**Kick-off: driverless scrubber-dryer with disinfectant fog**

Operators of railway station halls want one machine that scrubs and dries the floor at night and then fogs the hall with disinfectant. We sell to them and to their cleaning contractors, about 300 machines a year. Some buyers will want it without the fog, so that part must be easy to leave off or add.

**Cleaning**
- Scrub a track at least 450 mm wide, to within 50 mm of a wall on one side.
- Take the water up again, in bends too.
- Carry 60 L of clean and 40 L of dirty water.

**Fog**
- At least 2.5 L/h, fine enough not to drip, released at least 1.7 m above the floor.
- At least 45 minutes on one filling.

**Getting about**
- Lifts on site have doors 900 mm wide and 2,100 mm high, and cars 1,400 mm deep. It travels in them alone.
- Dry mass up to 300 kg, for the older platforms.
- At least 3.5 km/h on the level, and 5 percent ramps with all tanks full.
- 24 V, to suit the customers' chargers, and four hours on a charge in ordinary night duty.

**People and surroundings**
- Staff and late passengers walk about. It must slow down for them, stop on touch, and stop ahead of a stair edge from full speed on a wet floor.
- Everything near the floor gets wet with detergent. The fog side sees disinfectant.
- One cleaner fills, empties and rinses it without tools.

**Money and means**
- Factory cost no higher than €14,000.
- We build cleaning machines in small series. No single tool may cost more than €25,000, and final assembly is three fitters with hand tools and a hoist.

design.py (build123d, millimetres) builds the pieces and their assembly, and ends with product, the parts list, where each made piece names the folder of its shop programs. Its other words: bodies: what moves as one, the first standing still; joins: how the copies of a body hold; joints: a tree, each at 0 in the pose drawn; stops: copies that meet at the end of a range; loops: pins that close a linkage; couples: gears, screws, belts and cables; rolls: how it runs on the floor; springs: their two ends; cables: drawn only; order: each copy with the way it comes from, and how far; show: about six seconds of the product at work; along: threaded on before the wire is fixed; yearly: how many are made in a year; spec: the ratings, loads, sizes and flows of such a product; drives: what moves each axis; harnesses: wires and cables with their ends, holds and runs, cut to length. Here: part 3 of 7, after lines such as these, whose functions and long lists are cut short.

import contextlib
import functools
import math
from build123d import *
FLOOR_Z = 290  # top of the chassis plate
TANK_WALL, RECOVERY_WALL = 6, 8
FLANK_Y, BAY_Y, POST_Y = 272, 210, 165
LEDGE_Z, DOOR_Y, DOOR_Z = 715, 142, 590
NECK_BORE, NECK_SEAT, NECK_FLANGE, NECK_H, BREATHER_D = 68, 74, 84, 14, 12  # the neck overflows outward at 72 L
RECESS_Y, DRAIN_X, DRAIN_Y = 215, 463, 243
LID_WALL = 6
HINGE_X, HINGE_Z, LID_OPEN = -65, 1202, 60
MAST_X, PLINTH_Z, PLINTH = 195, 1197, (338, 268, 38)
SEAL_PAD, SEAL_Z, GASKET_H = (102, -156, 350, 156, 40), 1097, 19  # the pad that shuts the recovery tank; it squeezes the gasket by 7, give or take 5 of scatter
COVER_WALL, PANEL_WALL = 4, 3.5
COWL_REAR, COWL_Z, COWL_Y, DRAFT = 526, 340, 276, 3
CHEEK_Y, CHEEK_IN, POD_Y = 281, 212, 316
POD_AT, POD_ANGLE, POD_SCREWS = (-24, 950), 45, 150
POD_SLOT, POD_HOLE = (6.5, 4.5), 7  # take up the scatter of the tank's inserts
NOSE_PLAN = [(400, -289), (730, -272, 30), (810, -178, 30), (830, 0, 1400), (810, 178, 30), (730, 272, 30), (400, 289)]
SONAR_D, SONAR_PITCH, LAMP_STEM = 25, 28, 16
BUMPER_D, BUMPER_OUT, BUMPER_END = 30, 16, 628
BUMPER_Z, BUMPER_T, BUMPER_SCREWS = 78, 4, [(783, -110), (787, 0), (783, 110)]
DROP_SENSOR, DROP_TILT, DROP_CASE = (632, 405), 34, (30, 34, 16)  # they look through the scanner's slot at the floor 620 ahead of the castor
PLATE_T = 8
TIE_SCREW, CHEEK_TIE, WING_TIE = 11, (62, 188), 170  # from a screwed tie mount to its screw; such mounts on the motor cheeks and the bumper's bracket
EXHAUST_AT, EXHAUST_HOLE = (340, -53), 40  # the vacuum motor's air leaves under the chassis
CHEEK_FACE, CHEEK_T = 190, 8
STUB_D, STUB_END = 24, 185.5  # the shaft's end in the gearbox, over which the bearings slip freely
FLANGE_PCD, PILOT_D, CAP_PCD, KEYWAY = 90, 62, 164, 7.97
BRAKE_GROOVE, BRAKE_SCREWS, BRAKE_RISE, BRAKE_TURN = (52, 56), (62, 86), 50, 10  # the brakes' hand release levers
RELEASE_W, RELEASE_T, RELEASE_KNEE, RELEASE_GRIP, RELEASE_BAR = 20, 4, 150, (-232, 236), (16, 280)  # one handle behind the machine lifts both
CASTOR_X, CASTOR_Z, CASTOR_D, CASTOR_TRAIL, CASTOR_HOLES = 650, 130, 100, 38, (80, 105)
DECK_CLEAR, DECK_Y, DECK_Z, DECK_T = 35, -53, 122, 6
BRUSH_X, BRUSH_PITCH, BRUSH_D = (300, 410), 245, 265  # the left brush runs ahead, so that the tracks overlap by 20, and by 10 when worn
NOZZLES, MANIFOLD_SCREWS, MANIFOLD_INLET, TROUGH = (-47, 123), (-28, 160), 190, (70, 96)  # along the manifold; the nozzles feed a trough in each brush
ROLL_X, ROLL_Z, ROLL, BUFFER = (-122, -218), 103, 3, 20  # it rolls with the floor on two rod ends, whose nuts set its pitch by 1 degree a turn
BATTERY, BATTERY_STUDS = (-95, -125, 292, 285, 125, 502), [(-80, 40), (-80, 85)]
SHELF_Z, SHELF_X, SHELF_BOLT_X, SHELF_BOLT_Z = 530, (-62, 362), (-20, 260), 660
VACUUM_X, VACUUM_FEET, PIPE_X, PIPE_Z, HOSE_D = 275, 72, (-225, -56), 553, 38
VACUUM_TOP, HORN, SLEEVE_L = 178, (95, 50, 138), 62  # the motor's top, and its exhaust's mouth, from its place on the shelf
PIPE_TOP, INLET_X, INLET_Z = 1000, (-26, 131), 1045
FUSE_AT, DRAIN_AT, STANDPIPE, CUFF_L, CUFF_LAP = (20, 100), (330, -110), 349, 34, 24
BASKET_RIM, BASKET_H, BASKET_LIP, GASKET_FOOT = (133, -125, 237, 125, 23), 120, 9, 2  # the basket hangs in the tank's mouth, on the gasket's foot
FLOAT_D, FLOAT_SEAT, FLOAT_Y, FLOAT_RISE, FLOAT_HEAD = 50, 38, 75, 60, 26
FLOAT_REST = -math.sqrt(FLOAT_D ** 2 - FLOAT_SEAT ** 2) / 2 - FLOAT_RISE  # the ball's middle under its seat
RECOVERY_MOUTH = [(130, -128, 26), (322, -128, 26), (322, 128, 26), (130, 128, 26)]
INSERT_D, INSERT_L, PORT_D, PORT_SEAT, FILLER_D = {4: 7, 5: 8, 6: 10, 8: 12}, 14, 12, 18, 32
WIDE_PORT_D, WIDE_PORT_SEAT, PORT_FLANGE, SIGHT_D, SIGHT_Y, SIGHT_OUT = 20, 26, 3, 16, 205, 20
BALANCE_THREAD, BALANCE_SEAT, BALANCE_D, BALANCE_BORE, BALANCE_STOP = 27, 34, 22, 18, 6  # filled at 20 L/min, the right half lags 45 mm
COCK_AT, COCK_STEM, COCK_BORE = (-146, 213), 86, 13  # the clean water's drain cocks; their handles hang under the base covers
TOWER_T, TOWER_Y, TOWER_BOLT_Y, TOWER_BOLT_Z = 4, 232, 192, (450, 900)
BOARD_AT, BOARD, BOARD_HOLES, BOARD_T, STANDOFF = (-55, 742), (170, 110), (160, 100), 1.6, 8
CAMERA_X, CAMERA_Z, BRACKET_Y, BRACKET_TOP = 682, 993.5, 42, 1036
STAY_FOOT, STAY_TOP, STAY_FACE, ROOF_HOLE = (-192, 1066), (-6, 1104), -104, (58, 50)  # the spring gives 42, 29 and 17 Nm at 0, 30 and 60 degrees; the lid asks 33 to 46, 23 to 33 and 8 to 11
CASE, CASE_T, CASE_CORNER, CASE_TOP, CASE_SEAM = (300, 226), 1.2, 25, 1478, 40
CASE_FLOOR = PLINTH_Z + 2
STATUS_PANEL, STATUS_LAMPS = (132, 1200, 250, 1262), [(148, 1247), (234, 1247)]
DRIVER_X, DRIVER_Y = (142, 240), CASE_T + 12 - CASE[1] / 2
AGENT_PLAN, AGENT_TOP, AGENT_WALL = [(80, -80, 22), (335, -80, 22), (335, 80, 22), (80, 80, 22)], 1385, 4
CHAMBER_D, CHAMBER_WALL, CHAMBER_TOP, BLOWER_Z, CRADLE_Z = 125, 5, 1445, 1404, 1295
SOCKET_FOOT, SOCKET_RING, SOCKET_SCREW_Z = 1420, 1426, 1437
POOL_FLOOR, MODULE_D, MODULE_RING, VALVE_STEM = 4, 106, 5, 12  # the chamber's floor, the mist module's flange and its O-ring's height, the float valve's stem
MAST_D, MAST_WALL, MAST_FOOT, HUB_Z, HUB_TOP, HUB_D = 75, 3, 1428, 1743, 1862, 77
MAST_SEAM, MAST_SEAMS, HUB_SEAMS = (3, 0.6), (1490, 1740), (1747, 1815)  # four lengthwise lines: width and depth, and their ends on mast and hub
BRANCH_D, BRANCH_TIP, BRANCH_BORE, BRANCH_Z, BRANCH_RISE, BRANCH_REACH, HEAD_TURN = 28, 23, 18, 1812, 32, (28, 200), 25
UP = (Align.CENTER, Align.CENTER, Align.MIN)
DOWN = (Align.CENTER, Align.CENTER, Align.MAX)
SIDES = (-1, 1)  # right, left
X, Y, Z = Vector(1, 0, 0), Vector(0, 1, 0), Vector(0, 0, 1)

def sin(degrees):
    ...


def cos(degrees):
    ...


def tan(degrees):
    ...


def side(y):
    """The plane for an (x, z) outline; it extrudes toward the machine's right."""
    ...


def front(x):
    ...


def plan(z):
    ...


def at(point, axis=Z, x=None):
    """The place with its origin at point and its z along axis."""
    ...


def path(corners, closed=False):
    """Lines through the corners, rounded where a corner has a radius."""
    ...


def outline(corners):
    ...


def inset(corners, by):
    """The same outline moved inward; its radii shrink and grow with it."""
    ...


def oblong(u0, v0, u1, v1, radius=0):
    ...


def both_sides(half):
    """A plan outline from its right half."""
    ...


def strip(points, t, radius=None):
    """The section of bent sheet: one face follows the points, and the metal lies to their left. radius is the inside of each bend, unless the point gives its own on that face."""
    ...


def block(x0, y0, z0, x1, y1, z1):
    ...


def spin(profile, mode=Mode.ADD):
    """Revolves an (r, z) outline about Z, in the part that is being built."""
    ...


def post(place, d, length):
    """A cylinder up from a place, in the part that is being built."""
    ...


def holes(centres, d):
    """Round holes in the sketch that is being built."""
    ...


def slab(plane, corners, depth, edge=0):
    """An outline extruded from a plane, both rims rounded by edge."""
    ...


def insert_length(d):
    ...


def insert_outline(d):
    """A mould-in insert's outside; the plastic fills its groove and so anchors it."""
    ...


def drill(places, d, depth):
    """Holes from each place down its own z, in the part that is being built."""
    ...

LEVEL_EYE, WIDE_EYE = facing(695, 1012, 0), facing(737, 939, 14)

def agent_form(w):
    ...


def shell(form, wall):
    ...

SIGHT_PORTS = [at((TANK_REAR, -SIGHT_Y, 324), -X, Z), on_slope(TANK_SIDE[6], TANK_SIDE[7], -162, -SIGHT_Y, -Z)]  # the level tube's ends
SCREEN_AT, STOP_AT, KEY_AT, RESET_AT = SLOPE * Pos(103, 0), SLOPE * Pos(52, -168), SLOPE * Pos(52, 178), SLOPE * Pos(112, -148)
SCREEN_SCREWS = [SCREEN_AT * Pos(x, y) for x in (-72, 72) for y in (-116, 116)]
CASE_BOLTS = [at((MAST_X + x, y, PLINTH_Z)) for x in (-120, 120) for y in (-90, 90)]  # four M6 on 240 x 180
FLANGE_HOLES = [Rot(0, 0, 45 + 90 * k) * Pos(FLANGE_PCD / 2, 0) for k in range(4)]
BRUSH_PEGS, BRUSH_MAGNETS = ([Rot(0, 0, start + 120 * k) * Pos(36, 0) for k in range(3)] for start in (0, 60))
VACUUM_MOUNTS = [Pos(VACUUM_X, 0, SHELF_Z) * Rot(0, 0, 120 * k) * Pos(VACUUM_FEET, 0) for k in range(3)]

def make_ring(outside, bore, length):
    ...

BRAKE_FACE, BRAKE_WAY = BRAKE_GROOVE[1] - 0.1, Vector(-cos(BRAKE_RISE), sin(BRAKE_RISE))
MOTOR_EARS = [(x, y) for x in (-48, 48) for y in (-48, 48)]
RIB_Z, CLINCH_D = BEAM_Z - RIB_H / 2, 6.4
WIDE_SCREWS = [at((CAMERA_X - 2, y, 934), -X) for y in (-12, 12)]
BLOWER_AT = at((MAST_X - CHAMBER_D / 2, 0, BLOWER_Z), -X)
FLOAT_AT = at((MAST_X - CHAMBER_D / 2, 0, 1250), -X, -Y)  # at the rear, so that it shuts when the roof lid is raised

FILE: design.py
MODULE_AT = Pos(MAST_X, 0, CASE_FLOOR + AGENT_WALL + POOL_FLOOR)
MIST_LEAD_AT = at((MAST_X, -CHAMBER_D / 2, BLOWER_Z), -Y)
SOCKET_SCREWS = [at((0, s * CHAMBER_D / 2, SOCKET_SCREW_Z), Y * s) for s in SIDES]  # from the mast's axis
DRIVER_SCREWS = [Pos(x + s * 7, DRIVER_Y, CASE_FLOOR + 4) for x, s in zip(DRIVER_X, SIDES)]
AGENT_LEVEL, AGENT_FILLER = at((103, -52, AGENT_TOP)), at((298, 0, AGENT_TOP))
AGENT_DRAIN, POOL_DRAIN = (at((x, AGENT_PLAN[2][1], CASE_FLOOR + up), Y) for x, up in ((240, 19), (MAST_X, 30)))  # the cocks' seats on the tank's left wall
POOL_SOCKET = AGENT_PLAN[2][1] - CHAMBER_D / 2 + CHAMBER_WALL  # leads from the chamber's bore through the tank
BRANCHES = [Rot(0, 0, HEAD_TURN + 90 * k) * at((0, 0, BRANCH_Z), (cos(BRANCH_RISE), 0, sin(BRANCH_RISE))) for k in range(4)]


def make_case_wall():
    x0, x1, y = MAST_X - CASE[0] / 2, MAST_X + CASE[0] / 2, CASE[1] / 2
    with BuildPart() as wall:
        with BuildSketch(plan(PLINTH_Z)):
            add(outline(strip([(x0, -CASE_SEAM), (x0, -y, CASE_CORNER), (x1, -y, CASE_CORNER), (x1, -CASE_SEAM)], CASE_T)))
        extrude(amount=CASE_TOP - PLINTH_Z)
        with BuildSketch(side(0)):
            add(outline([(MAST_X - 56, CASE_TOP + 2), (MAST_X - 45, CASE_TOP - 20, 4), (MAST_X + 45, CASE_TOP - 20, 4), (MAST_X + 56, CASE_TOP + 2)]))  # finger notch under the lid
            with Locations(*STATUS_LAMPS):
                Circle(2.25)
            with Locations(*((2 * MAST_X - p.position.X, p.position.Z) for p in (AGENT_DRAIN, POOL_DRAIN))):  # the cocks pass on the left; on the right the status panel covers the holes
                Circle(11)
        extrude(amount=CASE[1], mode=Mode.SUBTRACT)
    return wall.part


def make_case_strip():
    with BuildPart() as part:
        with BuildSketch(front(0)):
            add(outline(oblong(-CASE_SEAM - 14, CASE_FLOOR, CASE_SEAM + 14, CASE_TOP)))
        extrude(amount=CASE_T / 2, both=True)
    return part.part


def make_case_floor():
    with BuildPart() as floor:
        with BuildSketch(plan(PLINTH_Z)):
            with Locations((MAST_X, 0)):
                RectangleRounded(CASE[0] - 2 * CASE_T, CASE[1] - 2 * CASE_T, CASE_CORNER)
            holes([tuple(p.position)[:2] for p in CASE_BOLTS], 7.5)
            holes([tuple(p.position)[:2] for p in DRIVER_SCREWS], 4)
            holes([ROOF_HOLE], 18)
        extrude(amount=CASE_FLOOR - PLINTH_Z)
    return floor.part


def make_tank_cradle():  # with the case's lid it takes a push on the mast
    with BuildPart() as cradle:
        with BuildSketch():
            with Locations((MAST_X, 0)):
                RectangleRounded(CASE[0] - 4 * CASE_T, CASE[1] - 2 * CASE_T, CASE_CORNER)
            add(outline(inset(AGENT_PLAN, -1)), mode=Mode.SUBTRACT)
            add(outline(oblong(125, -130, 257, -60)), mode=Mode.SUBTRACT)  # the driver and its leads pass
            holes([tuple(p.position)[:2] for p in CASE_BOLTS], 12)
        extrude(amount=2)
    return cradle.part


def make_case_lid():
    with BuildPart() as lid:
        with BuildSketch():
            RectangleRounded(*CASE, CASE_CORNER)
            Circle(MAST_D / 2 + 1.5, mode=Mode.SUBTRACT)
            with Locations((-108, 0)), GridLocations(14, 0, 3, 1):  # the blower's air
                SlotOverall(70, 6, rotation=90, mode=Mode.SUBTRACT)
        extrude(amount=8)
    return lid.part


def make_lid_tab():
    with BuildPart() as tab:
        with BuildSketch(side(4)):
            add(outline([(-70, 0), (-66, -28, 6), (66, -28, 6), (70, 0)]))
        extrude(amount=8)
    return tab.part


def make_status_panel():
    with BuildPart() as panel:
        with BuildSketch(side(-CASE[1] / 2)):
            add(outline(oblong(*STATUS_PANEL, 3)))
            holes(STATUS_LAMPS, 4.3)
        extrude(amount=2)
    return panel.part


def make_disinfectant_tank():  # 5 L, of which 3 L stand above the pool and can be used
    with BuildPart() as tank:
        add(shell(agent_form, AGENT_WALL))
        drill([Pos(MAST_X, 0, AGENT_TOP)], CHAMBER_D + 0.2, 6)
        drill([AGENT_FILLER], FILLER_D, 6)
        drill([AGENT_LEVEL, AGENT_DRAIN, POOL_DRAIN], PORT_SEAT, 6)
    return tank.part


def make_mist_chamber():
    with BuildPart() as chamber:
        with BuildSketch(plan(MODULE_AT.position.Z)):
            with Locations((MAST_X, 0)):
                Circle(CHAMBER_D / 2)
                Circle(CHAMBER_D / 2 - CHAMBER_WALL, mode=Mode.SUBTRACT)
        extrude(amount=CHAMBER_TOP - MODULE_AT.position.Z)
        for place, d in ((BLOWER_AT, 20), (FLOAT_AT, PORT_SEAT), (MIST_LEAD_AT, 10)):
            drill([place], d, 9)
        drill([Pos(MAST_X, 0) * p for p in SOCKET_SCREWS], 5.5, 9)
        drill([POOL_DRAIN], PORT_SEAT, 30)
    return chamber.part


def make_chamber_floor():  # shuts the pool off from the tank; the module's O-ring passes the chamber's bore freely and grips only in this seat
    r, spigot, seat = CHAMBER_D / 2, CHAMBER_D / 2 - CHAMBER_WALL - 0.1, MODULE_D / 2 + 0.3
    with BuildPart() as floor:
        spin([(0, -POOL_FLOOR), (r, -POOL_FLOOR), (r, 0), (spigot, 0), (spigot, 11), (spigot - 1, 12), (seat + 1.2, 12), (seat, 9), (seat, 0), (0, 0)])
    return floor.part


def make_mast_socket():  # the mist chamber's lid: it pulls out, to descale or change module and float valve
    r, bore = CHAMBER_D / 2, MAST_D / 2 + 0.1
    plug, root = r - CHAMBER_WALL - 0.25, r - CHAMBER_WALL - 2.3  # groove for a 110 x 3 O-ring
    with BuildPart() as socket:
        spin([(33, SOCKET_FOOT), (plug - 1, SOCKET_FOOT), (plug, SOCKET_FOOT + 1), (plug, SOCKET_RING - 2), (root, SOCKET_RING - 2), (root, SOCKET_RING + 2), (plug, SOCKET_RING + 2),
              (plug, CHAMBER_TOP), (r, CHAMBER_TOP), (r, CHAMBER_TOP + 7), (47, CHAMBER_TOP + 10), (47, CASE_TOP - 2),
              (bore + 1, CASE_TOP - 2), (bore, CASE_TOP - 4), (bore, 1467), (39.9, 1467), (39.9, 1463), (bore, 1463), (bore, MAST_FOOT), (33, MAST_FOOT)])  # groove for a 75 x 3 O-ring
        drill(SOCKET_SCREWS, 5, 17.5)
        drill(SOCKET_SCREWS, 4.2, 20)
    return socket.part


def seams(d, ends, turn=0):
    """The four lines along mast or hub, in the part that is being built."""
    width, depth = MAST_SEAM
    with BuildSketch(*(Plane(Rot(0, 0, turn + 90 * k) * at((d / 2 - depth, 0, sum(ends) / 2), X, Z)) for k in range(4))) as lines:
        SlotOverall(ends[1] - ends[0], width)
    extrude(lines.sketch, amount=1, mode=Mode.SUBTRACT)


def make_mast():
    with BuildPart() as mast:
        spin(oblong(MAST_D / 2 - MAST_WALL, MAST_FOOT, MAST_D / 2, HUB_Z))
        seams(MAST_D, MAST_SEAMS)
    return mast.part


def make_mast_hub():
    spigot = MAST_D / 2 - MAST_WALL - 0.05
    with BuildPart() as hub:
        spin([(25, HUB_Z - 20), (spigot - 1, HUB_Z - 20), (spigot, HUB_Z - 19), (spigot, HUB_Z), (HUB_D / 2, HUB_Z), (HUB_D / 2, HUB_TOP, 3), (0, HUB_TOP), (0, HUB_TOP - 8), (25, HUB_TOP - 8)])
        drill([p * Pos(0, 0, 70) for p in BRANCHES], BRANCH_D, 54)
        seams(HUB_D, HUB_SEAMS)
    return hub.part


def make_mist_branch():
    root, tip = BRANCH_REACH
    with BuildPart() as branch:
        spin([(BRANCH_BORE / 2, root), (BRANCH_D / 2 - 0.6, root), (BRANCH_D / 2 - 0.04, root + 0.6), (BRANCH_D / 2 - 0.04, root + 70), (BRANCH_TIP / 2, tip - 1), (BRANCH_TIP / 2 - 1, tip), (BRANCH_BORE / 2, tip)])
    return branch.part


# ======== Standard parts

BARB = 0.4  # of push-in parts
SHOULDER = {8: (6, 11, 13, 5.5, 4), 10: (8, 13, 16, 7, 5), 12: (10, 16, 18, 9, 6)}  # thread and its length, head and its height, key


def make_screw(d, length, head):
    """ISO 4762 cap screws and ISO 7380 button screws."""
    across, key = {"cap": ({3: 5.5, 4: 7, 5: 8.5, 6: 10, 8: 13, 10: 16, 12: 18}, {3: 2.5, 4: 3, 5: 4, 6: 5, 8: 6, 10: 8, 12: 10}), "button": ({4: 7.6, 5: 9.5, 6: 10.5}, {4: 2.5, 5: 3, 6: 4})}[head]
    r, high = across[d] / 2, d if head == "cap" else 0.55 * d
    crown = [(r, 0.9 * d), (r - 0.1 * d, d)] if head == "cap" else [(r, 0.1 * d), (0.75 * r, 0.42 * d, 0.5 * d), (0.42 * r, high)]
    with BuildPart() as screw:
        spin([(0, -length), (0.4 * d, -length), (d / 2, 0.1 * d - length), (d / 2, 0), (r, 0), *crown, (0, high)])
        with BuildSketch(plan(high)):
            RegularPolygon(key[d] / 2, 6, major_radius=False)
        extrude(amount=-0.6 * high, mode=Mode.SUBTRACT)
    return screw.part


def make_shoulder_screw(d, length):
    """ISO 7379; the shoulder seats at z = 0."""
    thread, reach, head, high, key = SHOULDER[d]
    with BuildPart() as screw:
        spin([(0, -reach), (thread / 2, -reach), (thread / 2, 0), (d / 2 - 0.02, 0), (d / 2 - 0.02, length), (head / 2, length), (head / 2, length + high, 0.8), (0, length + high)])
        with BuildSketch(plan(length + high)):
            RegularPolygon(key / 2, 6, major_radius=False)
        extrude(amount=-0.6 * high, mode=Mode.SUBTRACT)
    return screw.part


def make_nut(d, flats, high, nylon=0):
    with BuildPart() as nut:
        with BuildSketch():
            RegularPolygon(flats / 2, 6, major_radius=False)
            Circle(d / 2, mode=Mode.SUBTRACT)
        extrude(amount=high)
        if nylon:
            spin([(d / 2, high), (0.47 * flats, high), (0.4 * flats, high + nylon), (d / 2, high + nylon)])
    return nut.part


def make_insert(d):  # without its knurl
    with BuildPart() as insert:
        spin(insert_outline(d))
        drill([Pos()], d, insert_length(d) - 1.5)
    return insert.part


def make_port_insert(d, seat):
    """A spin-weld fitting: its flange melts onto the tank's wall."""
    with BuildPart() as insert:
        spin([(d / 2, -9), (seat / 2, -9), (seat / 2, 0), (seat / 2 + 5, 0), (seat / 2 + 5, PORT_FLANGE), (d / 2, PORT_FLANGE)])
    return insert.part


def make_clinch_nut():
    with BuildPart() as nut:
        spin([(2.5, -0.9), (CLINCH_D / 2, -0.9), (CLINCH_D / 2, 0), (4.35, 0), (4.35, 2), (2.5, 2)])
    return nut.part


def make_clinch_stud():
    with BuildPart() as stud:
        spin([(0, 0), (2, 0), (2, 11.5), (1.5, 12), (0, 12)])
    return stud.part


def make_thumb_screw(length):
    with BuildPart() as screw:
        spin([(0, -length), (2, -length), (2.5, 0.5 - length), (2.5, 0), (10, 0, 0.5), (10, 4, 0.5), (0, 4)])
    return screw.part


def make_hose_clamp(d):
    """A worm-drive clamp, DIN 3017, drawn tight on a hose of that size."""
    with BuildPart() as clamp:
        spin(oblong(d / 2 - 0.3, -4.5, d / 2 + 0.4, 4.5))
        add(block(d / 2 + 0.1, -7, -5, d / 2 + 9, 7, 5))
        post(at((d / 2 + 5, 7, 0), Y), 7, 6)
    return clamp.part


def make_status_lens():
    with BuildPart() as lamp:
        spin([(0, -3), (2.2, -3), (2.2, 0), (4, 0), (4, 2, 1.8), (0, 2)])
    return lamp.part


def make_stud_disc(d, high):
    with BuildPart() as disc:
        spin([(0, -8), (2, -8), (2, 0), (d / 2, 0), (d / 2, high), (0, high)])
    return disc.part


def make_standoff():
    with BuildPart() as standoff:
        with BuildSketch():
            RegularPolygon(2.75, 6, major_radius=False)
        extrude(amount=STANDOFF)
        Cylinder(1.5, 6, align=DOWN)
        drill([Pos(0, 0, STANDOFF)], 3, 6)
    return standoff.part


def make_clip(outside, bore, t, gap):
    with BuildPart() as clip:
        spin(oblong(bore / 2, 0, outside / 2, t))
        add(block(0, -gap / 2, 0, outside, gap / 2, t), mode=Mode.SUBTRACT)
    return clip.part


def make_key(width, high, length):
    with BuildPart() as key:
        with BuildSketch(Plane.YZ):
            SlotOverall(length, width, rotation=90)
        extrude(amount=high)
    return key.part


def make_flanged_bush(bore, length, flange):
    """As pressed in, with its running play; the flange lies above z = 0."""
    with BuildPart() as bush:
        spin([(bore / 2 + 0.02, 1), (bore / 2 + 0.02, 1 - length), (bore / 2 + 1, 1 - length), (bore / 2 + 1, 0), (flange / 2, 0), (flange / 2, 1)])
    return bush.part

def make_grommet(hole, bore, wall):
    r, lip = hole / 2, min(1.5, hole / 16)
    with BuildPart() as grommet:
        spin([(bore / 2, 2), (bore / 2, -wall - 2), (r + lip, -wall - 2), (r + lip, -wall), (r, -wall), (r, 0), (r + 3, 0), (r + 3, 2)])
    return grommet.part


def make_edging(width, height):
    opening = oblong(-width / 2, -height / 2, width / 2, height / 2, 20)
    with BuildPart() as edging:
        add(slab(plan(-TOWER_T), opening, TOWER_T))
        for z in (0, -TOWER_T - 1.5):
            add(slab(plan(z), inset(opening, -1.5), 1.5))
        add(slab(plan(-10), inset(opening, 2), 20), mode=Mode.SUBTRACT)
    return edging.part


def make_lid_gasket():  # its hollow bulb is drawn solid
    with BuildPart() as gasket:
        with BuildSketch():
            add(outline(inset(RECOVERY_MOUTH, -23)))
            add(outline(inset(RECOVERY_MOUTH, -7)), mode=Mode.SUBTRACT)
        extrude(amount=GASKET_H)
        fillet(gasket.edges().group_by(Axis.Z)[-1], 7)
        add(slab(plan(0), inset(RECOVERY_MOUTH, -8), GASKET_FOOT))
        add(slab(plan(-RECOVERY_WALL), RECOVERY_MOUTH, RECOVERY_WALL))
        add(slab(plan(-RECOVERY_WALL), inset(RECOVERY_MOUTH, GASKET_FOOT), 20), mode=Mode.SUBTRACT)
    return gasket.part


def make_o_ring(bore):
    with BuildPart() as ring:
        Torus(bore / 2 + 1.5, 1.5)
    return ring.part


def make_rubber_buffer():
    with BuildPart() as buffer:
        post(Pos(), BUFFER, BUFFER)
        post(Pos(0, 0, -10), 6, 10)
        drill([Pos(0, 0, BUFFER)], 6, 6)
    return buffer.part


def make_rope_thimble():
    with BuildPart() as thimble:
        spin([(5.1, -10), (9, -10), (9, -3), (6.5, 0), (9, 3), (9, 10), (5.1, 10)])
    return thimble.part


ROD_END_D = 12  # bore in the ball (H7)
ROD_END_TH = 12  # thread
ROD_END_PITCH = 1.75  # thread pitch
ROD_END_B = 16  # ball width
ROD_END_C = 12  # eye width
ROD_END_HEAD = 32  # eye diameter
ROD_END_BALL = 22.23  # ball diameter
ROD_END_H = 54  # ball's centre to the end of the stud
ROD_END_TL = 33  # thread length


def make_rod_end_body():
    with BuildPart() as body:
        with Locations(Location((0, 0, 0), (90, 0, 0))):
            Cylinder(ROD_END_HEAD / 2, ROD_END_C)
        fillet(body.edges().filter_by(GeomType.CIRCLE), ROD_END_C * 0.15)
        with BuildSketch(Plane.XZ):  # half of the neck and stud, turned about z
            with BuildLine():
                Polyline((0, -ROD_END_BALL / 4 - ROD_END_HEAD / 4), (ROD_END_TH * 0.58, -ROD_END_BALL / 4 - ROD_END_HEAD / 4), (ROD_END_TH * 0.56, -ROD_END_HEAD / 2 - ROD_END_PITCH), (ROD_END_TH / 2, ROD_END_TL - ROD_END_H), (ROD_END_TH / 2, ROD_END_PITCH - ROD_END_H), (ROD_END_TH / 2 - ROD_END_PITCH * 0.7, -ROD_END_H), (0, -ROD_END_H), close=True)
            make_face()
        revolve(axis=Axis.Z)
        with Locations(Location((0, ROD_END_C / 2, 0), (90, 0, 0)), Location((0, -ROD_END_C / 2, 0), (90, 0, 0))):
            Cylinder(ROD_END_BALL * 0.35 + ROD_END_HEAD * 0.15, ROD_END_C * 0.1, mode=Mode.SUBTRACT)  # the race lies a little below the eye's faces
        Sphere(ROD_END_BALL / 2 + 0.03, mode=Mode.SUBTRACT)
    return body.part


def make_rod_end_ball():
    with BuildPart() as ball:
        Sphere(ROD_END_BALL / 2)
        Box(ROD_END_BALL, ROD_END_B, ROD_END_BALL, mode=Mode.INTERSECT)
        with Locations(Location((0, 0, 0), (90, 0, 0))):
            Cylinder(ROD_END_D / 2, ROD_END_B, mode=Mode.SUBTRACT)
    return ball.part


def make_star_knob():
    with BuildPart() as knob:
        spin([(0, -16), (4, -16), (4, 0), (9, 0), (9, 13), (20, 15), (20, 26, 3), (0, 26)])
        with PolarLocations(23, 7):
            Cylinder(6.5, 30, align=UP, mode=Mode.SUBTRACT)
    return knob.part


def barbed(d, wall, length):
    """The outside of a push-in stem, from its flange to its tip: a barb catches behind the wall."""
    return [(d / 2 - 0.05, 0), (d / 2 - 0.05, -wall - 0.1), (d / 2 + BARB, -wall - 0.1), (d / 2 + BARB, -wall - 0.6), (d / 2 - 0.5, -wall - 3), (d / 2 - 0.5, -length)]


def make_tie_mount(peg=False):
    with BuildPart() as mount:
        Box(19, 19, 2, align=UP)
        Box(9, 9, 5, align=UP)
        add(block(-2.6, -5, 2, 2.6, 5, 3.6), mode=Mode.SUBTRACT)
        if peg:
            spin([(2, 0), *barbed(6, LID_WALL, 10), (2, -10)])
    return mount.part


def make_saddle_mount():
    with BuildPart() as mount:
        add(slab(plan(0), oblong(-7, -7, TIE_SCREW + 6, 7, 3), 2))
        Box(9, 9, 5, align=UP)
        add(block(-2.6, -5, 2, 2.6, 5, 3.6), mode=Mode.SUBTRACT)
        drill([Pos(TIE_SCREW, 0, 2)], 4.5, 2)
    return mount.part


def make_snap_cap(d, wall):
    with BuildPart() as cap:
        spin([(0, 5), (d / 2 + 4, 5, 2), (d / 2 + 4, 0), *barbed(d, wall, 10), (d / 2 - 2, -10), (d / 2 - 2, 3), (0, 3)])
    return cap.part


def make_filler_neck():
    """A spin-weld neck with a bead for its cap."""
    r, seat = NECK_BORE / 2, NECK_SEAT / 2
    with BuildPart() as neck:
        spin([(r, -8), (seat, -8), (seat, 0), (NECK_FLANGE / 2, 0), (NECK_FLANGE / 2, PORT_FLANGE), (seat, PORT_FLANGE), (seat, NECK_H - 4), (seat + BARB, NECK_H - 4), (seat + BARB, NECK_H - 3), (seat - 0.5, NECK_H), (r, NECK_H)])
    return neck.part


def make_filler_sieve():  # its mesh is drawn as slots
    r = NECK_BORE / 2 - 0.3
    with BuildPart() as sieve:
        spin([(0, -52), (r - 9, -52), (r, -10), (r, 0), (r + 2.3, 0), (r + 2.3, 1), (r - 1, 1), (r - 1, -10), (r - 9.8, -51), (0, -51)])
        with Locations((0, 0, -36)), PolarLocations(r - 6, 16):
            Box(12, 4, 24, mode=Mode.SUBTRACT)
    return sieve.part


def make_filler_cap():
    r = NECK_SEAT / 2 + 0.05
    with BuildPart() as cap:
        spin([(0, 4), (r + 3, 4, 2), (r + 3, -8), (r + 0.6, -8), (r, -5), (r, -4.1), (r + BARB + 0.1, -4.1), (r + BARB + 0.1, 1.1), (0, 1.1)])
    return cap.part


# ======== Bought units, drawn to their outside sizes

def make_traction_gearbox():
    with BuildPart() as gearbox:
        post(Pos(0, 0, 128), 88, 48)
        add(slab(plan(174), oblong(-45, -45, 45, 45, 10), CHEEK_FACE - 174))
        drill([Pos(0, 0, CHEEK_FACE)], PILOT_D, 4)
        drill([Pos(0, 0, CHEEK_FACE)], 40.1, 40)
        drill([Pos(0, 0, CHEEK_FACE) * p for p in FLANGE_HOLES], 8, 15)
    return gearbox.part


def make_traction_output():
    with BuildPart() as output:
        spin(oblong(STUB_D / 2 + 0.02, 150.1, 20, 185))
        add(block(0, -4, 150, STUB_D / 2 + 3.3, 4, 185), mode=Mode.SUBTRACT)
    return output.part


def make_traction_motor():
    with BuildPart() as motor:
        add(slab(plan(58), oblong(-40, -40, 40, 40, 16), 70))
        add(block(38, -14, 85, 50, 14, 115))  # terminal box
    return motor.part


def make_traction_brake():
    with BuildPart() as brake:
        spin([(0, 30), (37, 30, 3), (37, BRAKE_GROOVE[0]), (34, BRAKE_GROOVE[0]), (34, BRAKE_GROOVE[1]), (37, BRAKE_GROOVE[1]), (37, 58), (0, 58)])
    return brake.part


def make_brake_lever():
    with BuildPart() as lever:
        with BuildSketch(plan(BRAKE_FACE)):
            Circle(39)
            with Locations((BRAKE_SCREWS[1] / 2, 0)):
                SlotCenterToCenter(BRAKE_SCREWS[1], RELEASE_W)
            Circle(34.1, mode=Mode.SUBTRACT)
            holes([(r, 0) for r in BRAKE_SCREWS], 4)
        extrude(amount=-3.8)
    return lever.part


def make_traction_encoder():
    with BuildPart() as encoder:
        spin([(0, 12), (27, 12, 3), (27, 30), (0, 30)])
    return encoder.part


def make_castor_plate():
    with BuildPart() as plate:
        with BuildSketch():
            RectangleRounded(104, 130, 10)
            with GridLocations(*CASTOR_HOLES, 2, 2):
                Circle(5.5, mode=Mode.SUBTRACT)
        extrude(amount=-5)
        spin([(0, -5), (36, -5), (36, -15), (8, -15), (8, -20), (14, -20), (14, -23), (0, -23)])  # ball race and king pin
    return plate.part


def make_castor_fork():
    axle = (-CASTOR_TRAIL, CASTOR_D / 2 - CASTOR_Z)
    with BuildPart() as fork:
        spin([(8.05, -15.05), (36, -15.05), (34, -27), (0, -27), (0, -23.05), (14.05, -23.05), (14.05, -19.95), (8.05, -19.95)])
        with BuildSketch(side(5.9)):
            add(outline([(-32, -26), (axle[0] - 20, axle[1] - 16, 14), (axle[0] + 14, axle[1] - 16, 14), (30, -26)]))
            holes([axle], 14.1)
        extrude(amount=11.8)
    return fork.part


def make_castor_wheels():
    half = [(7, 6), (CASTOR_D / 2, 6, 6), (CASTOR_D / 2, 28, 6), (38, 28), (36, 24), (12, 24), (12, 28), (0, 28)]
    with BuildPart() as wheels:
        spin([(c[0], -c[1], *c[2:]) for c in half[::-1]] + half)
    return wheels.part


def make_brush_motor():
    with BuildPart() as motor:
        with BuildSketch(plan(DECK_Z)):
            RectangleRounded(114, 114, 9)
            holes(MOTOR_EARS, 6.6)
            holes([(0, 0)], 20)
        extrude(amount=8)
        spin([(8.05, DECK_Z - 4), (25, DECK_Z - 4), (25, DECK_Z), (50, DECK_Z), (50, 160), (55, 163), (55, 218, 6), (0, 218), (0, 150), (8.05, 150)])
    return motor.part


def make_brush_shaft():  # with its key
    with BuildPart() as shaft:
        post(Pos(0, 0, 94.5), 15.96, 55.4)
        add(block(5, -2.5, 96, 10, 2.5, 111))
        post(Pos(0, 0, 112), 22, 5.9)
        drill([at((0, 0, 94.5), -Z)], 6, 16)
    return shaft.part


def make_disc_brush():
    with BuildPart() as brush:
        r, (inner, outer) = BRUSH_D / 2, TROUGH
        spin([(60, DECK_CLEAR), (r, DECK_CLEAR), (r - 11, 70), (r - 7, 70), (r - 7, 84), (r - 17, 88), (outer, 88), (outer, 78), (inner, 78), (inner, 88), (46, 88), (46, 86), (26, 86), (26, 88), (20, 88), (20, 70), (64, 70)])
        with PolarLocations(outer - 6, 12):  # lead the water in among the bristles
            Cylinder(4, 78, align=UP, mode=Mode.SUBTRACT)
        for peg in BRUSH_PEGS:
            post(peg * Pos(0, 0, 86), 10.2, 11)
    return brush.part


def make_brush_keeper():
    with BuildPart() as keeper:
        spin(oblong(26, 86, 46, 88))
        drill([peg * Pos(0, 0, 88) for peg in BRUSH_PEGS], 10.2, 2)
    return keeper.part


def make_actuator_housing():  # the rear eye is the origin and the rod runs along z
    with BuildPart() as housing:
        with BuildSketch(plan(14)):
            with Locations((-19, 0)):
                SlotCenterToCenter(38, 44)
        extrude(amount=30)
        add(slab(side(10), [(-10, -10, 9), (10, -10, 9), (10, 15), (-10, 15)], 20))
        post(Pos(0, 0, 44), 33, 92)
        post(Pos(-38, 0, 44), 34, 58)
        drill([at((0, 10, 0), Y)], 10.1, 20)
        drill([Pos(0, 0, 136)], 20.1, 96)
    return housing.part


def make_actuator_rod():  # its eye is the origin
    with BuildPart() as rod:
        spin([(0, -111), (10, -111), (10, 8), (8, 10), (0, 10)])
        drill([at((0, 11, 0), Y)], 10.1, 22)
    return rod.part


def make_spray_manifold():
    with BuildPart() as manifold:
        add(slab(plan(0), oblong(-8, NOZZLES[0] - 10, 8, MANIFOLD_INLET + 10, 4), 10))
        for y in NOZZLES:
            post(Pos(0, y, -24), 8, 24)
        drill([Pos(0, y, 10) for y in MANIFOLD_SCREWS], 4.5, 10)
        drill([at((0, y, -24), -Z) for y in NOZZLES], 3, 28)
    return manifold.part


def make_battery():
    with BuildPart() as battery:
        add(block(*BATTERY))
        fillet(battery.edges(), 5)
        for x, y in BATTERY_STUDS:
            post(Pos(x, y, BATTERY[5]), 20, 4)
            post(Pos(x, y, BATTERY[5]), 8, 16)
    return battery.part


def make_vacuum_motor():
    top, mouth = VACUUM_TOP, at(HORN, X)
    with BuildPart() as motor:
        spin([(30, 20), (82, 20), (82, 26), (46, 26), (46, 105), (72, 110), (72, top, 8), (24, top), (24, top + 25), (20, top + 25), (20, 150), (0, 150), (0, 40), (30, 40)])
        post(mouth * Pos(0, 0, -HORN[0]), HOSE_D, HORN[0])  # exhaust horn
        drill([mouth], HOSE_D - 4, 28)
        drill([Pos(-VACUUM_X, 0, 26 - SHELF_Z) * p for p in VACUUM_MOUNTS], 6, 6)
    return motor.part


def make_muffler():
    with BuildPart() as muffler:
        spin([(17, 112), (HOSE_D / 2, 112), (HOSE_D / 2, 86), (30, 86, 6), (30, 0), *barbed(EXHAUST_HOLE, PLATE_T, 14), (17, -14)])
    return muffler.part


def make_float_screen():  # the air rises through a seat that faces down, and turns over into the standpipe
    floor = FLOAT_REST - FLOAT_D / 2
    with BuildPart() as screen:
        add(slab(plan(0), oblong(-30, -30, 30, FLOAT_Y + 30, 29), FLOAT_HEAD))
        add(slab(plan(2), oblong(-28, -28, 28, FLOAT_Y + 28, 27), FLOAT_HEAD - 4), mode=Mode.SUBTRACT)
        drill([Pos(0, y, 2) for y in (0, FLOAT_Y)], FLOAT_SEAT, 2)
        spin([(24.1, 0), (24.1, -19), (24.9, -20), (27, -20), (27, 0)])
        post(Pos(0, FLOAT_Y, floor - 2), FLOAT_D + 6, 2 - floor)  # the cage, without its mesh
        drill([Pos(0, FLOAT_Y)], FLOAT_D + 1, -floor)
        with Locations((0, FLOAT_Y, floor / 2 - 2)), PolarLocations(FLOAT_D / 2 + 2, 10):
            Box(8, 11, -floor - 4, mode=Mode.SUBTRACT)
    return screen.part


def make_float_ball():
    with BuildPart() as ball:
        Sphere(FLOAT_D / 2)
    return ball.part


def make_hose(corners, radius, outside=HOSE_D + 6, bore=HOSE_D - 2):
    """A hose or elbow as it lies, through its corners."""
    with BuildPart() as hose:
        with BuildLine() as way:
            FilletPolyline(*corners, radius=radius)
        with BuildSketch(Plane(corners[0], z_dir=Vector(corners[1]) - Vector(corners[0]))):
            Circle(outside / 2)
            Circle(bore / 2, mode=Mode.SUBTRACT)
        sweep(path=way.line)
    return hose.part


def make_suction_elbow():
    return make_hose([(PIPE_X[1], 0, PIPE_TOP - CUFF_LAP), (PIPE_X[1], 0, INLET_Z), (INLET_X[0] + CUFF_LAP, 0, INLET_Z)], 28)


EXHAUST_ENDS = [Pos(VACUUM_X - CUFF_LAP, 0, SHELF_Z) * at(HORN, X, Z), Pos(*EXHAUST_AT, FLOOR_Z + 112 - CUFF_LAP) * Rot(0, 0, 90)]


def make_exhaust_hose():
    horn, muffler = (p.position for p in EXHAUST_ENDS)
    return make_hose([horn, (408, horn.Y, horn.Z), (408, horn.Y, 520), (*EXHAUST_AT, 450), muffler], 36)


def make_level_tube():  # shows the lower 54 L; the screen shows the level up to the filler
    low, high = (p * Pos(14, 0, PORT_FLANGE + SIGHT_OUT) for p in SIGHT_PORTS)
    down = Plane(high).x_dir
    return make_hose([low.position, high.position + down * ((low.position.X - high.position.X) / down.X), high.position], 400, SIGHT_D, SIGHT_D - 3)


def make_level_elbow():
    leg = at((0, 0, SIGHT_OUT), X)
    with BuildPart() as elbow:
        spin([(0, -11), (WIDE_PORT_D / 2, -11), (WIDE_PORT_D / 2, 0), (14, 0), (14, 5), (12, 5), (12, SIGHT_OUT + 13, 5), (0, SIGHT_OUT + 13)])
        post(leg, 22, 32)
        drill([leg * Pos(0, 0, 32)], SIGHT_D, 18)
        drill([leg * Pos(0, 0, 32)], 12, 32)
        drill([at((0, 0, -11), -Z)], 13, SIGHT_OUT + 18)
    return elbow.part


def make_drain_hose():
    corners = [(*DRAIN_AT, LEDGE_Z - 8), (*DRAIN_AT, 590), (DRAIN_X, DRAIN_AT[1], 590), (DRAIN_X, -DRAIN_Y, 590), (DRAIN_X, -DRAIN_Y, 1030)]
    with BuildPart() as hose:
        add(make_hose(corners, 48, HOSE_D, 30.4))
        for z, length in ((872, 24), (985, 44)):  # cuffs of the pinch section
            add(Pos(DRAIN_X, -DRAIN_Y, z) * make_ring(44, 35, length))
    return hose.part


def make_drain_plug():
    with BuildPart() as plug:
        spin([(0, -16), (16, -16), (16, 0), (24, 0), (24, 20, 4), (0, 20)])
    return plug.part


def make_unit(width, height, depth, fins=0):
    """A cased unit with a fixing ear above and below."""
    with BuildPart() as unit:
        with BuildSketch():
            RectangleRounded(min(width, 30), height + 26, 4)
            holes(both_sides([(0, height / 2 + 7)]), 4.5)
        extrude(amount=3)
        with BuildSketch():
            RectangleRounded(width, height, 3)
        extrude(amount=depth)
        if fins:
            with Locations((0, 0, depth / 2 + 4)), GridLocations(width / (fins + 1), height, fins, 2):
                Box(4, 10, depth, mode=Mode.SUBTRACT)
    return unit.part


def make_water_pump():
    with BuildPart() as pump:
        add(make_unit(90, 40, 8))
        post(at((-15, 0, 30), X), 42, 70)
        add(slab(front(-50), oblong(-26, 4, 26, 56, 8), 35))
    return pump.part


def make_strainer():
    with BuildPart() as strainer:
        add(slab(plan(0), oblong(-26, -14, 26, 34, 4), 3))
        add(block(-8, -22, 3, 8, -4, 38))
        post(at((-38, -26, 40), X), 30, 52)  # bowl
        post(at((14, -26, 40), X), 20, 22)  # ball valve
        add(block(26, -41, 12, 34, -35, 46))  # its lever
        for x in (-20, 24):
            post(at((x, -26, 40), Y), 14, 40)
        drill([Pos(x, 26, 3) for x in (-8, 12)], 4.5, 3)
    return strainer.part


def make_tank_fitting():
    with BuildPart() as fitting:
        spin([(3, -11), (PORT_D / 2, -11), (PORT_D / 2, 0), (9, 0), (9, 4), (7, 4), (7, 14), (3, 14)])
    return fitting.part


def make_balance_fitting():
    bore, r = BALANCE_BORE / 2, BALANCE_D / 2
    with BuildPart() as fitting:
        spin([(bore, -11), (BALANCE_THREAD / 2, -11), (BALANCE_THREAD / 2, 0), (r + 7, 0), (r + 7, 5), (r + 4, 5), (r + 4, 28), (r, 28), (r, BALANCE_STOP), (bore, BALANCE_STOP)])
    return fitting.part


def make_balance_hose():  # joins the tank halves
    half = POST_Y - PORT_FLANGE - BALANCE_STOP
    with BuildPart() as hose:
        spin(oblong(BALANCE_BORE / 2, 0, BALANCE_D / 2, 2 * half))
    return hose.part


COCK_SPINDLE = at((0, 0, COCK_STEM), X, Z)


def make_drain_cock():
    r = COCK_BORE / 2
    with BuildPart() as cock:
        spin([(r, -11), (WIDE_PORT_D / 2, -11), (WIDE_PORT_D / 2, 0), (14, 0), (14, 6), (10, 6), (10, COCK_STEM - 18), (14, COCK_STEM - 14), (14, COCK_STEM + 14), (9.5, COCK_STEM + 18), (9.5, COCK_STEM + 28), (r, COCK_STEM + 28)])
        post(COCK_SPINDLE * Pos(0, 0, 9), 14, 9)
        with Locations(COCK_SPINDLE):
            Sphere(11.05, mode=Mode.SUBTRACT)
        drill([COCK_SPINDLE * Pos(0, 0, 18)], 8.1, 18)
    return cock.part


def make_cock_handle():  # with its ball, drawn shut
    with BuildPart() as handle:
        Sphere(11)
        post(Pos(0, 0, 9), 8, 10)
        add(slab(plan(18.2), oblong(-5, -5, 5, 32, 4), 9))
        drill([at((0, 12, 0), Y)], COCK_BORE, 24)
    return handle.part


def make_level_sensor():
    with BuildPart() as sensor:
        spin([(0, -19), (PORT_D / 2, -14), (PORT_D / 2, 0), (9, 0), (9, 5), (6, 5), (6, 12), (0, 12)])
    return sensor.part


def make_level_probe():
    with BuildPart() as probe:
        add(make_level_sensor())
        post(Pos(0, 0, -115), 8, 110)  # ends just above the pool's level
    return probe.part


def make_lidar():
    with BuildPart() as lidar:
        add(make_unit(62, 62, 24))
        spin([(0, 24), (29, 24), (26, 48), (28, 48), (28, 56, 3), (0, 56)])
    return lidar.part


def make_drop_sensor():
    with BuildPart() as sensor:
        add(make_unit(*DROP_CASE))
        drill([at((DROP_CASE[0] / 2, 0, DROP_CASE[2] / 2), X)], 10, 1)  # lens
    return sensor.part


def make_depth_camera():
    with BuildPart() as camera:
        add(slab(plan(-25), oblong(-45, -12.5, 45, 12.5, 8), 25))
        drill([Pos(x, 0) for x in (-25, -8, 25)], 8, 1)
        drill([at((x, 12.5, -17), Y) for x in (-22.5, 22.5)], 3, 6)
    return camera.part


def make_wide_camera():
    with BuildPart() as camera:
        add(block(CAMERA_X, -19, 916, 718, 19, 950))
        post(Location(WIDE_EYE.offset(-24)), 12, 25)
        drill([Location(WIDE_EYE.offset(1))], 8, 0.8)  # the lens in its ring
        drill([p * Pos(0, 0, -2) for p in WIDE_SCREWS], 3, 6)
    return camera.part


def make_side_camera():
    with BuildPart() as camera:
        add(slab(plan(0), oblong(-82, -15, 82, 15, 8), POD_Y - FLANK_Y - COVER_WALL))
        drill([Pos(x, 0, 40) for x in (-50, 0, 50)], 12, 1)
        with BuildSketch():
            with GridLocations(POD_SCREWS, 0, 2, 1):
                SlotOverall(*POD_SLOT)
        extrude(amount=40, mode=Mode.SUBTRACT)
    return camera.part


def make_top_camera():
    with BuildPart() as camera:
        spin([(0, -22), *barbed(36, 3, 22)[::-1], (20, 0), (20, 1), (10, 1), (7, 4, 4), (0, 4)])
    return camera.part


def make_ultrasonic_sensor():
    with BuildPart() as sensor:
        add(slab(plan(-COVER_WALL - 12.3), oblong(-28, -14, 28, 14, 10), 12))
        with BuildPart(mode=Mode.PRIVATE) as head:
            spin([(0, 0), *barbed(SONAR_D, COVER_WALL + 0.3, 7.6), (8, -7.6), (8, -4.6), (0, -4.6)])
        with Locations(*(at((s * SONAR_PITCH / 2, 0, -COVER_WALL - 0.3), -Z) for s in SIDES)):
            add(head.part)
    return sensor.part


def make_marker_lamp():
    with BuildPart() as lamp:
        with BuildSketch():
            SlotOverall(48, 26)
        extrude(amount=4)
        fillet(lamp.edges().group_by(Axis.Z)[-1], 2.5)
        spin([(0, 0), *barbed(LAMP_STEM, COVER_WALL, 14), (0, -14)])
    return lamp.part


def make_bumper_strip():
    line = inset(NOSE_PLAN, -BUMPER_OUT)[1:-1]
    end = line[0][1] - (line[0][0] - BUMPER_END) * tan(DRAFT)
    way = plan(BUMPER_Z + BUMPER_T / 2) * path([(BUMPER_END, end), *line, (BUMPER_END, -end)])
    with BuildPart() as bumper:
        with BuildSketch(Plane(way @ 0, x_dir=Z, z_dir=way % 0)):
            Circle(BUMPER_D / 2)
            holes([(0, 4)], 14)  # the contact chamber
            add(outline(oblong(-BUMPER_T / 2, -20, BUMPER_T / 2, 10 - BUMPER_OUT)), mode=Mode.SUBTRACT)
        sweep(path=way)
    return bumper.part


def make_touch_screen():
    with BuildPart() as screen:
        add(slab(plan(0), oblong(-80, -124, 80, 124, 8), 8))
        add(block(-63, -109, 7.5, 63, 109, 8), mode=Mode.SUBTRACT)
        post(Pos(0, 0, -14), 20, 14)
        drill([SCREEN_AT.inverse() * p * Pos(0, 0, 8) for p in SCREEN_SCREWS], 4.5, 8)
    return screen.part


def make_charge_socket():
    with BuildPart() as socket:
        spin([(0, -44), (10.5, -44), (10.5, -14), (11, -14), (11, 0), (15, 0), (15, 8), (10, 10), (10, 11), (16, 11), (16, 22, 5), (0, 22)])
    return socket.part


EMERGENCY_STOP_D = 22  # threaded body in the hole
EMERGENCY_STOP_COLLAR = 29.5  # collar diameter
EMERGENCY_STOP_COLLAR_H = 11  # collar height
EMERGENCY_STOP_HEAD = 40  # mushroom head diameter
EMERGENCY_STOP_HEAD_H = 19  # head height
EMERGENCY_STOP_RISE = 39  # head's top above the panel, without a key
EMERGENCY_STOP_TRAVEL = 5  # travel to the latch
EMERGENCY_STOP_KEY_D = 0  # lock barrel in the head, 0 for twist release
EMERGENCY_STOP_PANEL = 2  # panel thickness that it is drawn for
EMERGENCY_STOP_MAX_PANEL = 5  # thickest panel
EMERGENCY_STOP_NUT = 29  # fixing ring diameter
EMERGENCY_STOP_NUT_H = 6  # fixing ring height
EMERGENCY_STOP_DEEP = 47  # depth behind the panel's front, without solder tabs
EMERGENCY_STOP_BLOCK_W = 10  # width of one contact block
EMERGENCY_STOP_BLOCK_L = 38  # length of the contact blocks
EMERGENCY_STOP_BLOCKS = 2  # contact blocks side by side
EMERGENCY_STOP_SCREW = 5.5  # head of a terminal screw, turned from behind (0: solder tabs)
EMERGENCY_STOP_TERM_W = 0  # solder tab's width (0: screw terminals)
EMERGENCY_STOP_TERM_T = 0  # solder tab's thickness
EMERGENCY_STOP_TERM_L = 0  # solder tab's length


def make_emergency_stop_body():
    with BuildPart() as body:
        Cylinder(EMERGENCY_STOP_COLLAR / 2, EMERGENCY_STOP_COLLAR_H, align=(Align.CENTER, Align.CENTER, Align.MIN))
        fillet(body.edges().group_by(Axis.Z)[-1], 1.2)
        Cylinder(EMERGENCY_STOP_D / 2, EMERGENCY_STOP_MAX_PANEL + EMERGENCY_STOP_NUT_H + 2, rotation=(180, 0, 0), align=(Align.CENTER, Align.CENTER, Align.MIN))
        with Locations((0, 0, EMERGENCY_STOP_COLLAR_H)):
            Cylinder(0.41 * EMERGENCY_STOP_D + 0.15, 2 * EMERGENCY_STOP_TRAVEL + 2, mode=Mode.SUBTRACT)  # the head's stem slides here
    return body.part


def make_emergency_stop_head():
    with BuildPart() as head:
        with Locations((0, 0, EMERGENCY_STOP_RISE - EMERGENCY_STOP_HEAD_H / 2)):
            Cylinder(EMERGENCY_STOP_HEAD / 2, EMERGENCY_STOP_HEAD_H)
        fillet(head.edges().group_by(Axis.Z)[-1], 0.5 * EMERGENCY_STOP_HEAD_H)
        fillet(head.edges().group_by(Axis.Z)[0], 1.5)
        with Locations((0, 0, EMERGENCY_STOP_COLLAR_H - 0.8)):
            Cylinder(0.41 * EMERGENCY_STOP_D, EMERGENCY_STOP_RISE - EMERGENCY_STOP_COLLAR_H - 2, align=(Align.CENTER, Align.CENTER, Align.MIN))
        if EMERGENCY_STOP_KEY_D:
            with Locations((0, 0, EMERGENCY_STOP_RISE - 1)):
                Cylinder(EMERGENCY_STOP_KEY_D / 2, 5, align=(Align.CENTER, Align.CENTER, Align.MIN))
            with Locations((0, 0, EMERGENCY_STOP_RISE + 4)):
                Box(2, 0.55 * EMERGENCY_STOP_KEY_D, 6, mode=Mode.SUBTRACT)  # keyway
        else:
            with BuildSketch(Plane.XY.offset(EMERGENCY_STOP_RISE)):  # arrows that show the way to turn
                for a in (0, 120, 240):
                    SlotArc(CenterArc((0, 0), 0.19 * EMERGENCY_STOP_HEAD, a, 60), 0.035 * EMERGENCY_STOP_HEAD)
                    with Locations(Location((0.19 * EMERGENCY_STOP_HEAD * math.cos(math.radians(a)), 0.19 * EMERGENCY_STOP_HEAD * math.sin(math.radians(a)), 0), (0, 0, a + 30))):
                        RegularPolygon(0.07 * EMERGENCY_STOP_HEAD, 3)
            extrude(amount=-0.7, mode=Mode.SUBTRACT)
    return head.part


def make_emergency_stop_nut():
    with BuildPart() as nut:
        with Locations((0, 0, -EMERGENCY_STOP_PANEL - EMERGENCY_STOP_NUT_H / 2)):
            Cylinder(EMERGENCY_STOP_NUT / 2, EMERGENCY_STOP_NUT_H)
            with PolarLocations(EMERGENCY_STOP_NUT / 2, 12):
                Cylinder(0.05 * EMERGENCY_STOP_NUT, EMERGENCY_STOP_NUT_H, mode=Mode.SUBTRACT)
            Cylinder(EMERGENCY_STOP_D / 2, EMERGENCY_STOP_NUT_H, mode=Mode.SUBTRACT)
    return nut.part


def make_emergency_stop_contacts():
    top = -EMERGENCY_STOP_MAX_PANEL - EMERGENCY_STOP_NUT_H - 2
    with BuildPart() as contacts:
        with Locations((0, 0, top - 3)):
            Box(EMERGENCY_STOP_COLLAR, EMERGENCY_STOP_COLLAR, 6)  # coupling on the body's end
        fillet(contacts.edges().filter_by(Axis.Z), 2)
        with Locations((0, 0, (top - 6 - EMERGENCY_STOP_DEEP) / 2)):
            with GridLocations(EMERGENCY_STOP_BLOCK_W, 0, EMERGENCY_STOP_BLOCKS, 1):
                Box(EMERGENCY_STOP_BLOCK_W - 0.3, EMERGENCY_STOP_BLOCK_L, EMERGENCY_STOP_DEEP + top - 6)
        if EMERGENCY_STOP_SCREW:
            with GridLocations(EMERGENCY_STOP_BLOCK_W, EMERGENCY_STOP_BLOCK_L, EMERGENCY_STOP_BLOCKS, 2):
                with Locations((0, 0, 8 - EMERGENCY_STOP_DEEP)):
                    Box(4.5, 12, 4.5, mode=Mode.SUBTRACT)  # the wire goes in at the block's end
            with GridLocations(EMERGENCY_STOP_BLOCK_W, EMERGENCY_STOP_BLOCK_L - 10, EMERGENCY_STOP_BLOCKS, 2):
                with Locations((0, 0, -EMERGENCY_STOP_DEEP)):
                    Cylinder(EMERGENCY_STOP_SCREW / 2 + 0.5, 6, mode=Mode.SUBTRACT)
                with Locations((0, 0, 2.2 - EMERGENCY_STOP_DEEP)):
                    Cylinder(EMERGENCY_STOP_SCREW / 2, 2.4)  # terminal screw, sunk
                with Locations((0, 0, 1 - EMERGENCY_STOP_DEEP)):
                    Box(EMERGENCY_STOP_SCREW, 1, 1.6, mode=Mode.SUBTRACT)
        else:
            with Locations((0, 0, -EMERGENCY_STOP_DEEP - EMERGENCY_STOP_TERM_L / 2)):
                with GridLocations(EMERGENCY_STOP_BLOCK_W, EMERGENCY_STOP_BLOCK_L - 1.6 * EMERGENCY_STOP_TERM_W, EMERGENCY_STOP_BLOCKS, 2):
                    Box(EMERGENCY_STOP_TERM_W, EMERGENCY_STOP_TERM_T, EMERGENCY_STOP_TERM_L)
    return contacts.part


KEY_SELECTOR_SWITCH_BEZEL = 30  # bezel diameter
KEY_SELECTOR_SWITCH_RIM = 9  # bezel height above the panel
KEY_SELECTOR_SWITCH_FACE = 19  # diameter of the turning part in the bezel
KEY_SELECTOR_SWITCH_TALL = 42  # highest point above the panel
KEY_SELECTOR_SWITCH_DRAWN = 45  # pointer as drawn, left of upright
KEY_SELECTOR_SWITCH_PANEL = 2  # panel thickness that the nut is drawn for
KEY_SELECTOR_SWITCH_BLOCKS = 1  # contact blocks, side by side
KEY_SELECTOR_SWITCH_DEPTH = 45  # depth behind the panel's front, without wires


def make_key_selector_switch_head():
    with BuildPart() as head:
        with Locations((0, 0, KEY_SELECTOR_SWITCH_RIM / 2)):
            Cylinder(KEY_SELECTOR_SWITCH_BEZEL / 2, KEY_SELECTOR_SWITCH_RIM)
        chamfer(head.edges().group_by(Axis.Z)[-1], 1.5)
        with Locations((0, 0, -8)):
            Cylinder(11, 16)  # M22 barrel through the panel
        with Locations((0, 11.5, -0.4 * KEY_SELECTOR_SWITCH_PANEL)):
            Box(3, 2.4, 0.8 * KEY_SELECTOR_SWITCH_PANEL)  # lug that sits in the hole's notch
        with Locations((0, 0, KEY_SELECTOR_SWITCH_RIM / 2 + 1)):
            Cylinder(KEY_SELECTOR_SWITCH_FACE / 2 + 0.15, KEY_SELECTOR_SWITCH_RIM - 2, mode=Mode.SUBTRACT)  # pocket for the turning part
        with Locations((0, 0, -9)):
            Cylinder(8, 14, mode=Mode.SUBTRACT)
    return head.part


def make_key_selector_switch_nut():
    with BuildPart() as nut:
        with Locations((0, 0, -KEY_SELECTOR_SWITCH_PANEL - 2.5)):
            Cylinder(14.3, 5)
            Cylinder(11, 5, mode=Mode.SUBTRACT)
            with PolarLocations(14.6, 12):
                Cylinder(1.2, 5, mode=Mode.SUBTRACT)  # grips for the ring spanner
    return nut.part


def make_key_selector_switch_lock():
    with BuildPart() as lock:
        with Locations((0, 0, KEY_SELECTOR_SWITCH_RIM / 2 + 1.75)):
            Cylinder(KEY_SELECTOR_SWITCH_FACE / 2, KEY_SELECTOR_SWITCH_RIM - 0.5)
        chamfer(lock.edges().group_by(Axis.Z)[-1], 0.6)
        with Locations((0, 0, (KEY_SELECTOR_SWITCH_RIM + KEY_SELECTOR_SWITCH_TALL) / 2 - 6)):
            Box(2, 8, KEY_SELECTOR_SWITCH_TALL - KEY_SELECTOR_SWITCH_RIM - 12)  # the key's blade
        with BuildSketch(Plane.YZ):
            with Locations((0, KEY_SELECTOR_SWITCH_TALL - 10)):
                RectangleRounded(24, 20, 7)
            with Locations((0, KEY_SELECTOR_SWITCH_TALL - 5)):
                Circle(2.5, mode=Mode.SUBTRACT)  # for a key ring
        extrude(amount=1, both=True)
    return lock.part.rotate(Axis.Z, KEY_SELECTOR_SWITCH_DRAWN)


def make_key_selector_switch_contacts():
    deep = KEY_SELECTOR_SWITCH_DEPTH - 20
    with BuildPart() as block:
        with Locations((0, 0, -16)):
            Box(30, 34, 8)  # carrier, clamped on the barrel
        with Locations((0, 0, -14)):
            Cylinder(11.05, 4, mode=Mode.SUBTRACT)
        with Locations((0, 0, -20 - deep / 2)):
            with GridLocations(20, 1, KEY_SELECTOR_SWITCH_BLOCKS, 1):
                Box(9.8, 40, deep)
        with Locations((0, 0, -KEY_SELECTOR_SWITCH_DEPTH)):
            with GridLocations(20, 30, KEY_SELECTOR_SWITCH_BLOCKS, 2):
                Cylinder(3.3, 8, mode=Mode.SUBTRACT)
        with Locations((0, 0, -KEY_SELECTOR_SWITCH_DEPTH + 3)):
            with GridLocations(20, 30, KEY_SELECTOR_SWITCH_BLOCKS, 2):
                Cylinder(2.9, 2)  # terminal screws
                with Locations((0, 0, -1)):
                    Box(5, 0.8, 1.2, mode=Mode.SUBTRACT)
        with Locations((0, 0, -KEY_SELECTOR_SWITCH_DEPTH + 8)):
            with GridLocations(20, 40, KEY_SELECTOR_SWITCH_BLOCKS, 2):
                Box(5, 8, 4, mode=Mode.SUBTRACT)  # wire entries
    return block.part


RESET_BEZEL, RESET_BEZEL_H, RESET_BUTTON, RESET_TRAVEL, RESET_DEPTH = 29.5, 11, 22.5, 4, 52


def make_reset_button_body():
    with BuildPart() as body:
        spin([(0, -18), (11, -18), (11, 0), (RESET_BEZEL / 2, 0), (RESET_BEZEL / 2, RESET_BEZEL_H, 2), (0, RESET_BEZEL_H)])
        drill([Pos(0, 0, RESET_BEZEL_H)], RESET_BUTTON + 0.3, RESET_BEZEL_H - 1)
        add(block(-1.5, 9.8, -1.6, 1.5, 12.2, 0))  # lug that sits in the hole's notch
    return body.part


def make_reset_button_head():
    with BuildPart() as head:
        spin([(0, 1.2 + RESET_TRAVEL), (RESET_BUTTON / 2, 1.2 + RESET_TRAVEL), (RESET_BUTTON / 2, RESET_BEZEL_H, 0.8), (0, RESET_BEZEL_H)])
    return head.part


def make_reset_button_contacts():
    with BuildPart() as contacts:
        add(slab(plan(-24), oblong(-15, -20, 15, 20, 2), 10))  # collar that clips on the barrel
        drill([Pos(0, 0, -14)], 22.1, 4)
        add(block(-14.8, -19, -RESET_DEPTH, -5.2, 19, -24))
        drill([at((-10, s * 14, -RESET_DEPTH), -Z) for s in SIDES], 6.6, 2)  # terminal screws
    return contacts.part


def make_isolator():
    with BuildPart() as isolator:
        add(slab(plan(-44), oblong(-22, -22, 22, 22, 8), 42))
        post(Pos(0, 0, -2), 22, 16)
        spin([(0, 14), (7, 14), (7, 10), (7.6, 10), (7.6, 6), (0, 6)], Mode.SUBTRACT)
    return isolator.part


def make_isolator_key():
    with BuildPart() as key:
        spin([(0, 8), (9, 8), (9, 0), *barbed(14, 4, 7.5), (0, -7.5)])
        add(slab(side(3), oblong(-10, 6, 30, 24, 4), 6))
    return key.part


def stay_length(angle):
    """From eye to eye, with the lid raised by angle."""
    top = Vector(HINGE_X, HINGE_Z) + (Vector(STAY_TOP) - Vector(HINGE_X, HINGE_Z)).rotate(Axis.Z, angle)
    return (top - Vector(STAY_FOOT)).length


GAS_SPRING_EYES_L = 285  # length extended, between the eyes' middles
GAS_SPRING_EYES_STROKE = 100  # stroke
GAS_SPRING_EYES_ROD = 8  # rod diameter
GAS_SPRING_EYES_TUBE = 18  # tube diameter
GAS_SPRING_EYES_BODY = 142  # tube length
GAS_SPRING_EYES_PIN = 8.1  # hole in the eye
GAS_SPRING_EYES_EYE = 16  # eye's outer diameter
GAS_SPRING_EYES_T = 10  # eye's thickness
GAS_SPRING_EYES_END = 20  # eye's middle to its shoulder


def gas_spring_eyes_helper(x, way):
    with BuildPart() as eye:  # a flat eye at x, its neck pointing along way
        Cylinder(GAS_SPRING_EYES_EYE / 2, GAS_SPRING_EYES_T)
        with Locations((way * (GAS_SPRING_EYES_END - 3) / 2, 0, 0)):
            Box(GAS_SPRING_EYES_END - 3, 0.8 * GAS_SPRING_EYES_EYE, GAS_SPRING_EYES_T)
        with Locations(Location((way * (GAS_SPRING_EYES_END - 1.5), 0, 0), (0, 90, 0))):
            Cylinder(0.45 * GAS_SPRING_EYES_EYE, 3)  # the round shoulder
        Cylinder(GAS_SPRING_EYES_PIN / 2, GAS_SPRING_EYES_T, mode=Mode.SUBTRACT)
    return eye.part.moved(Location((x, 0, 0)))
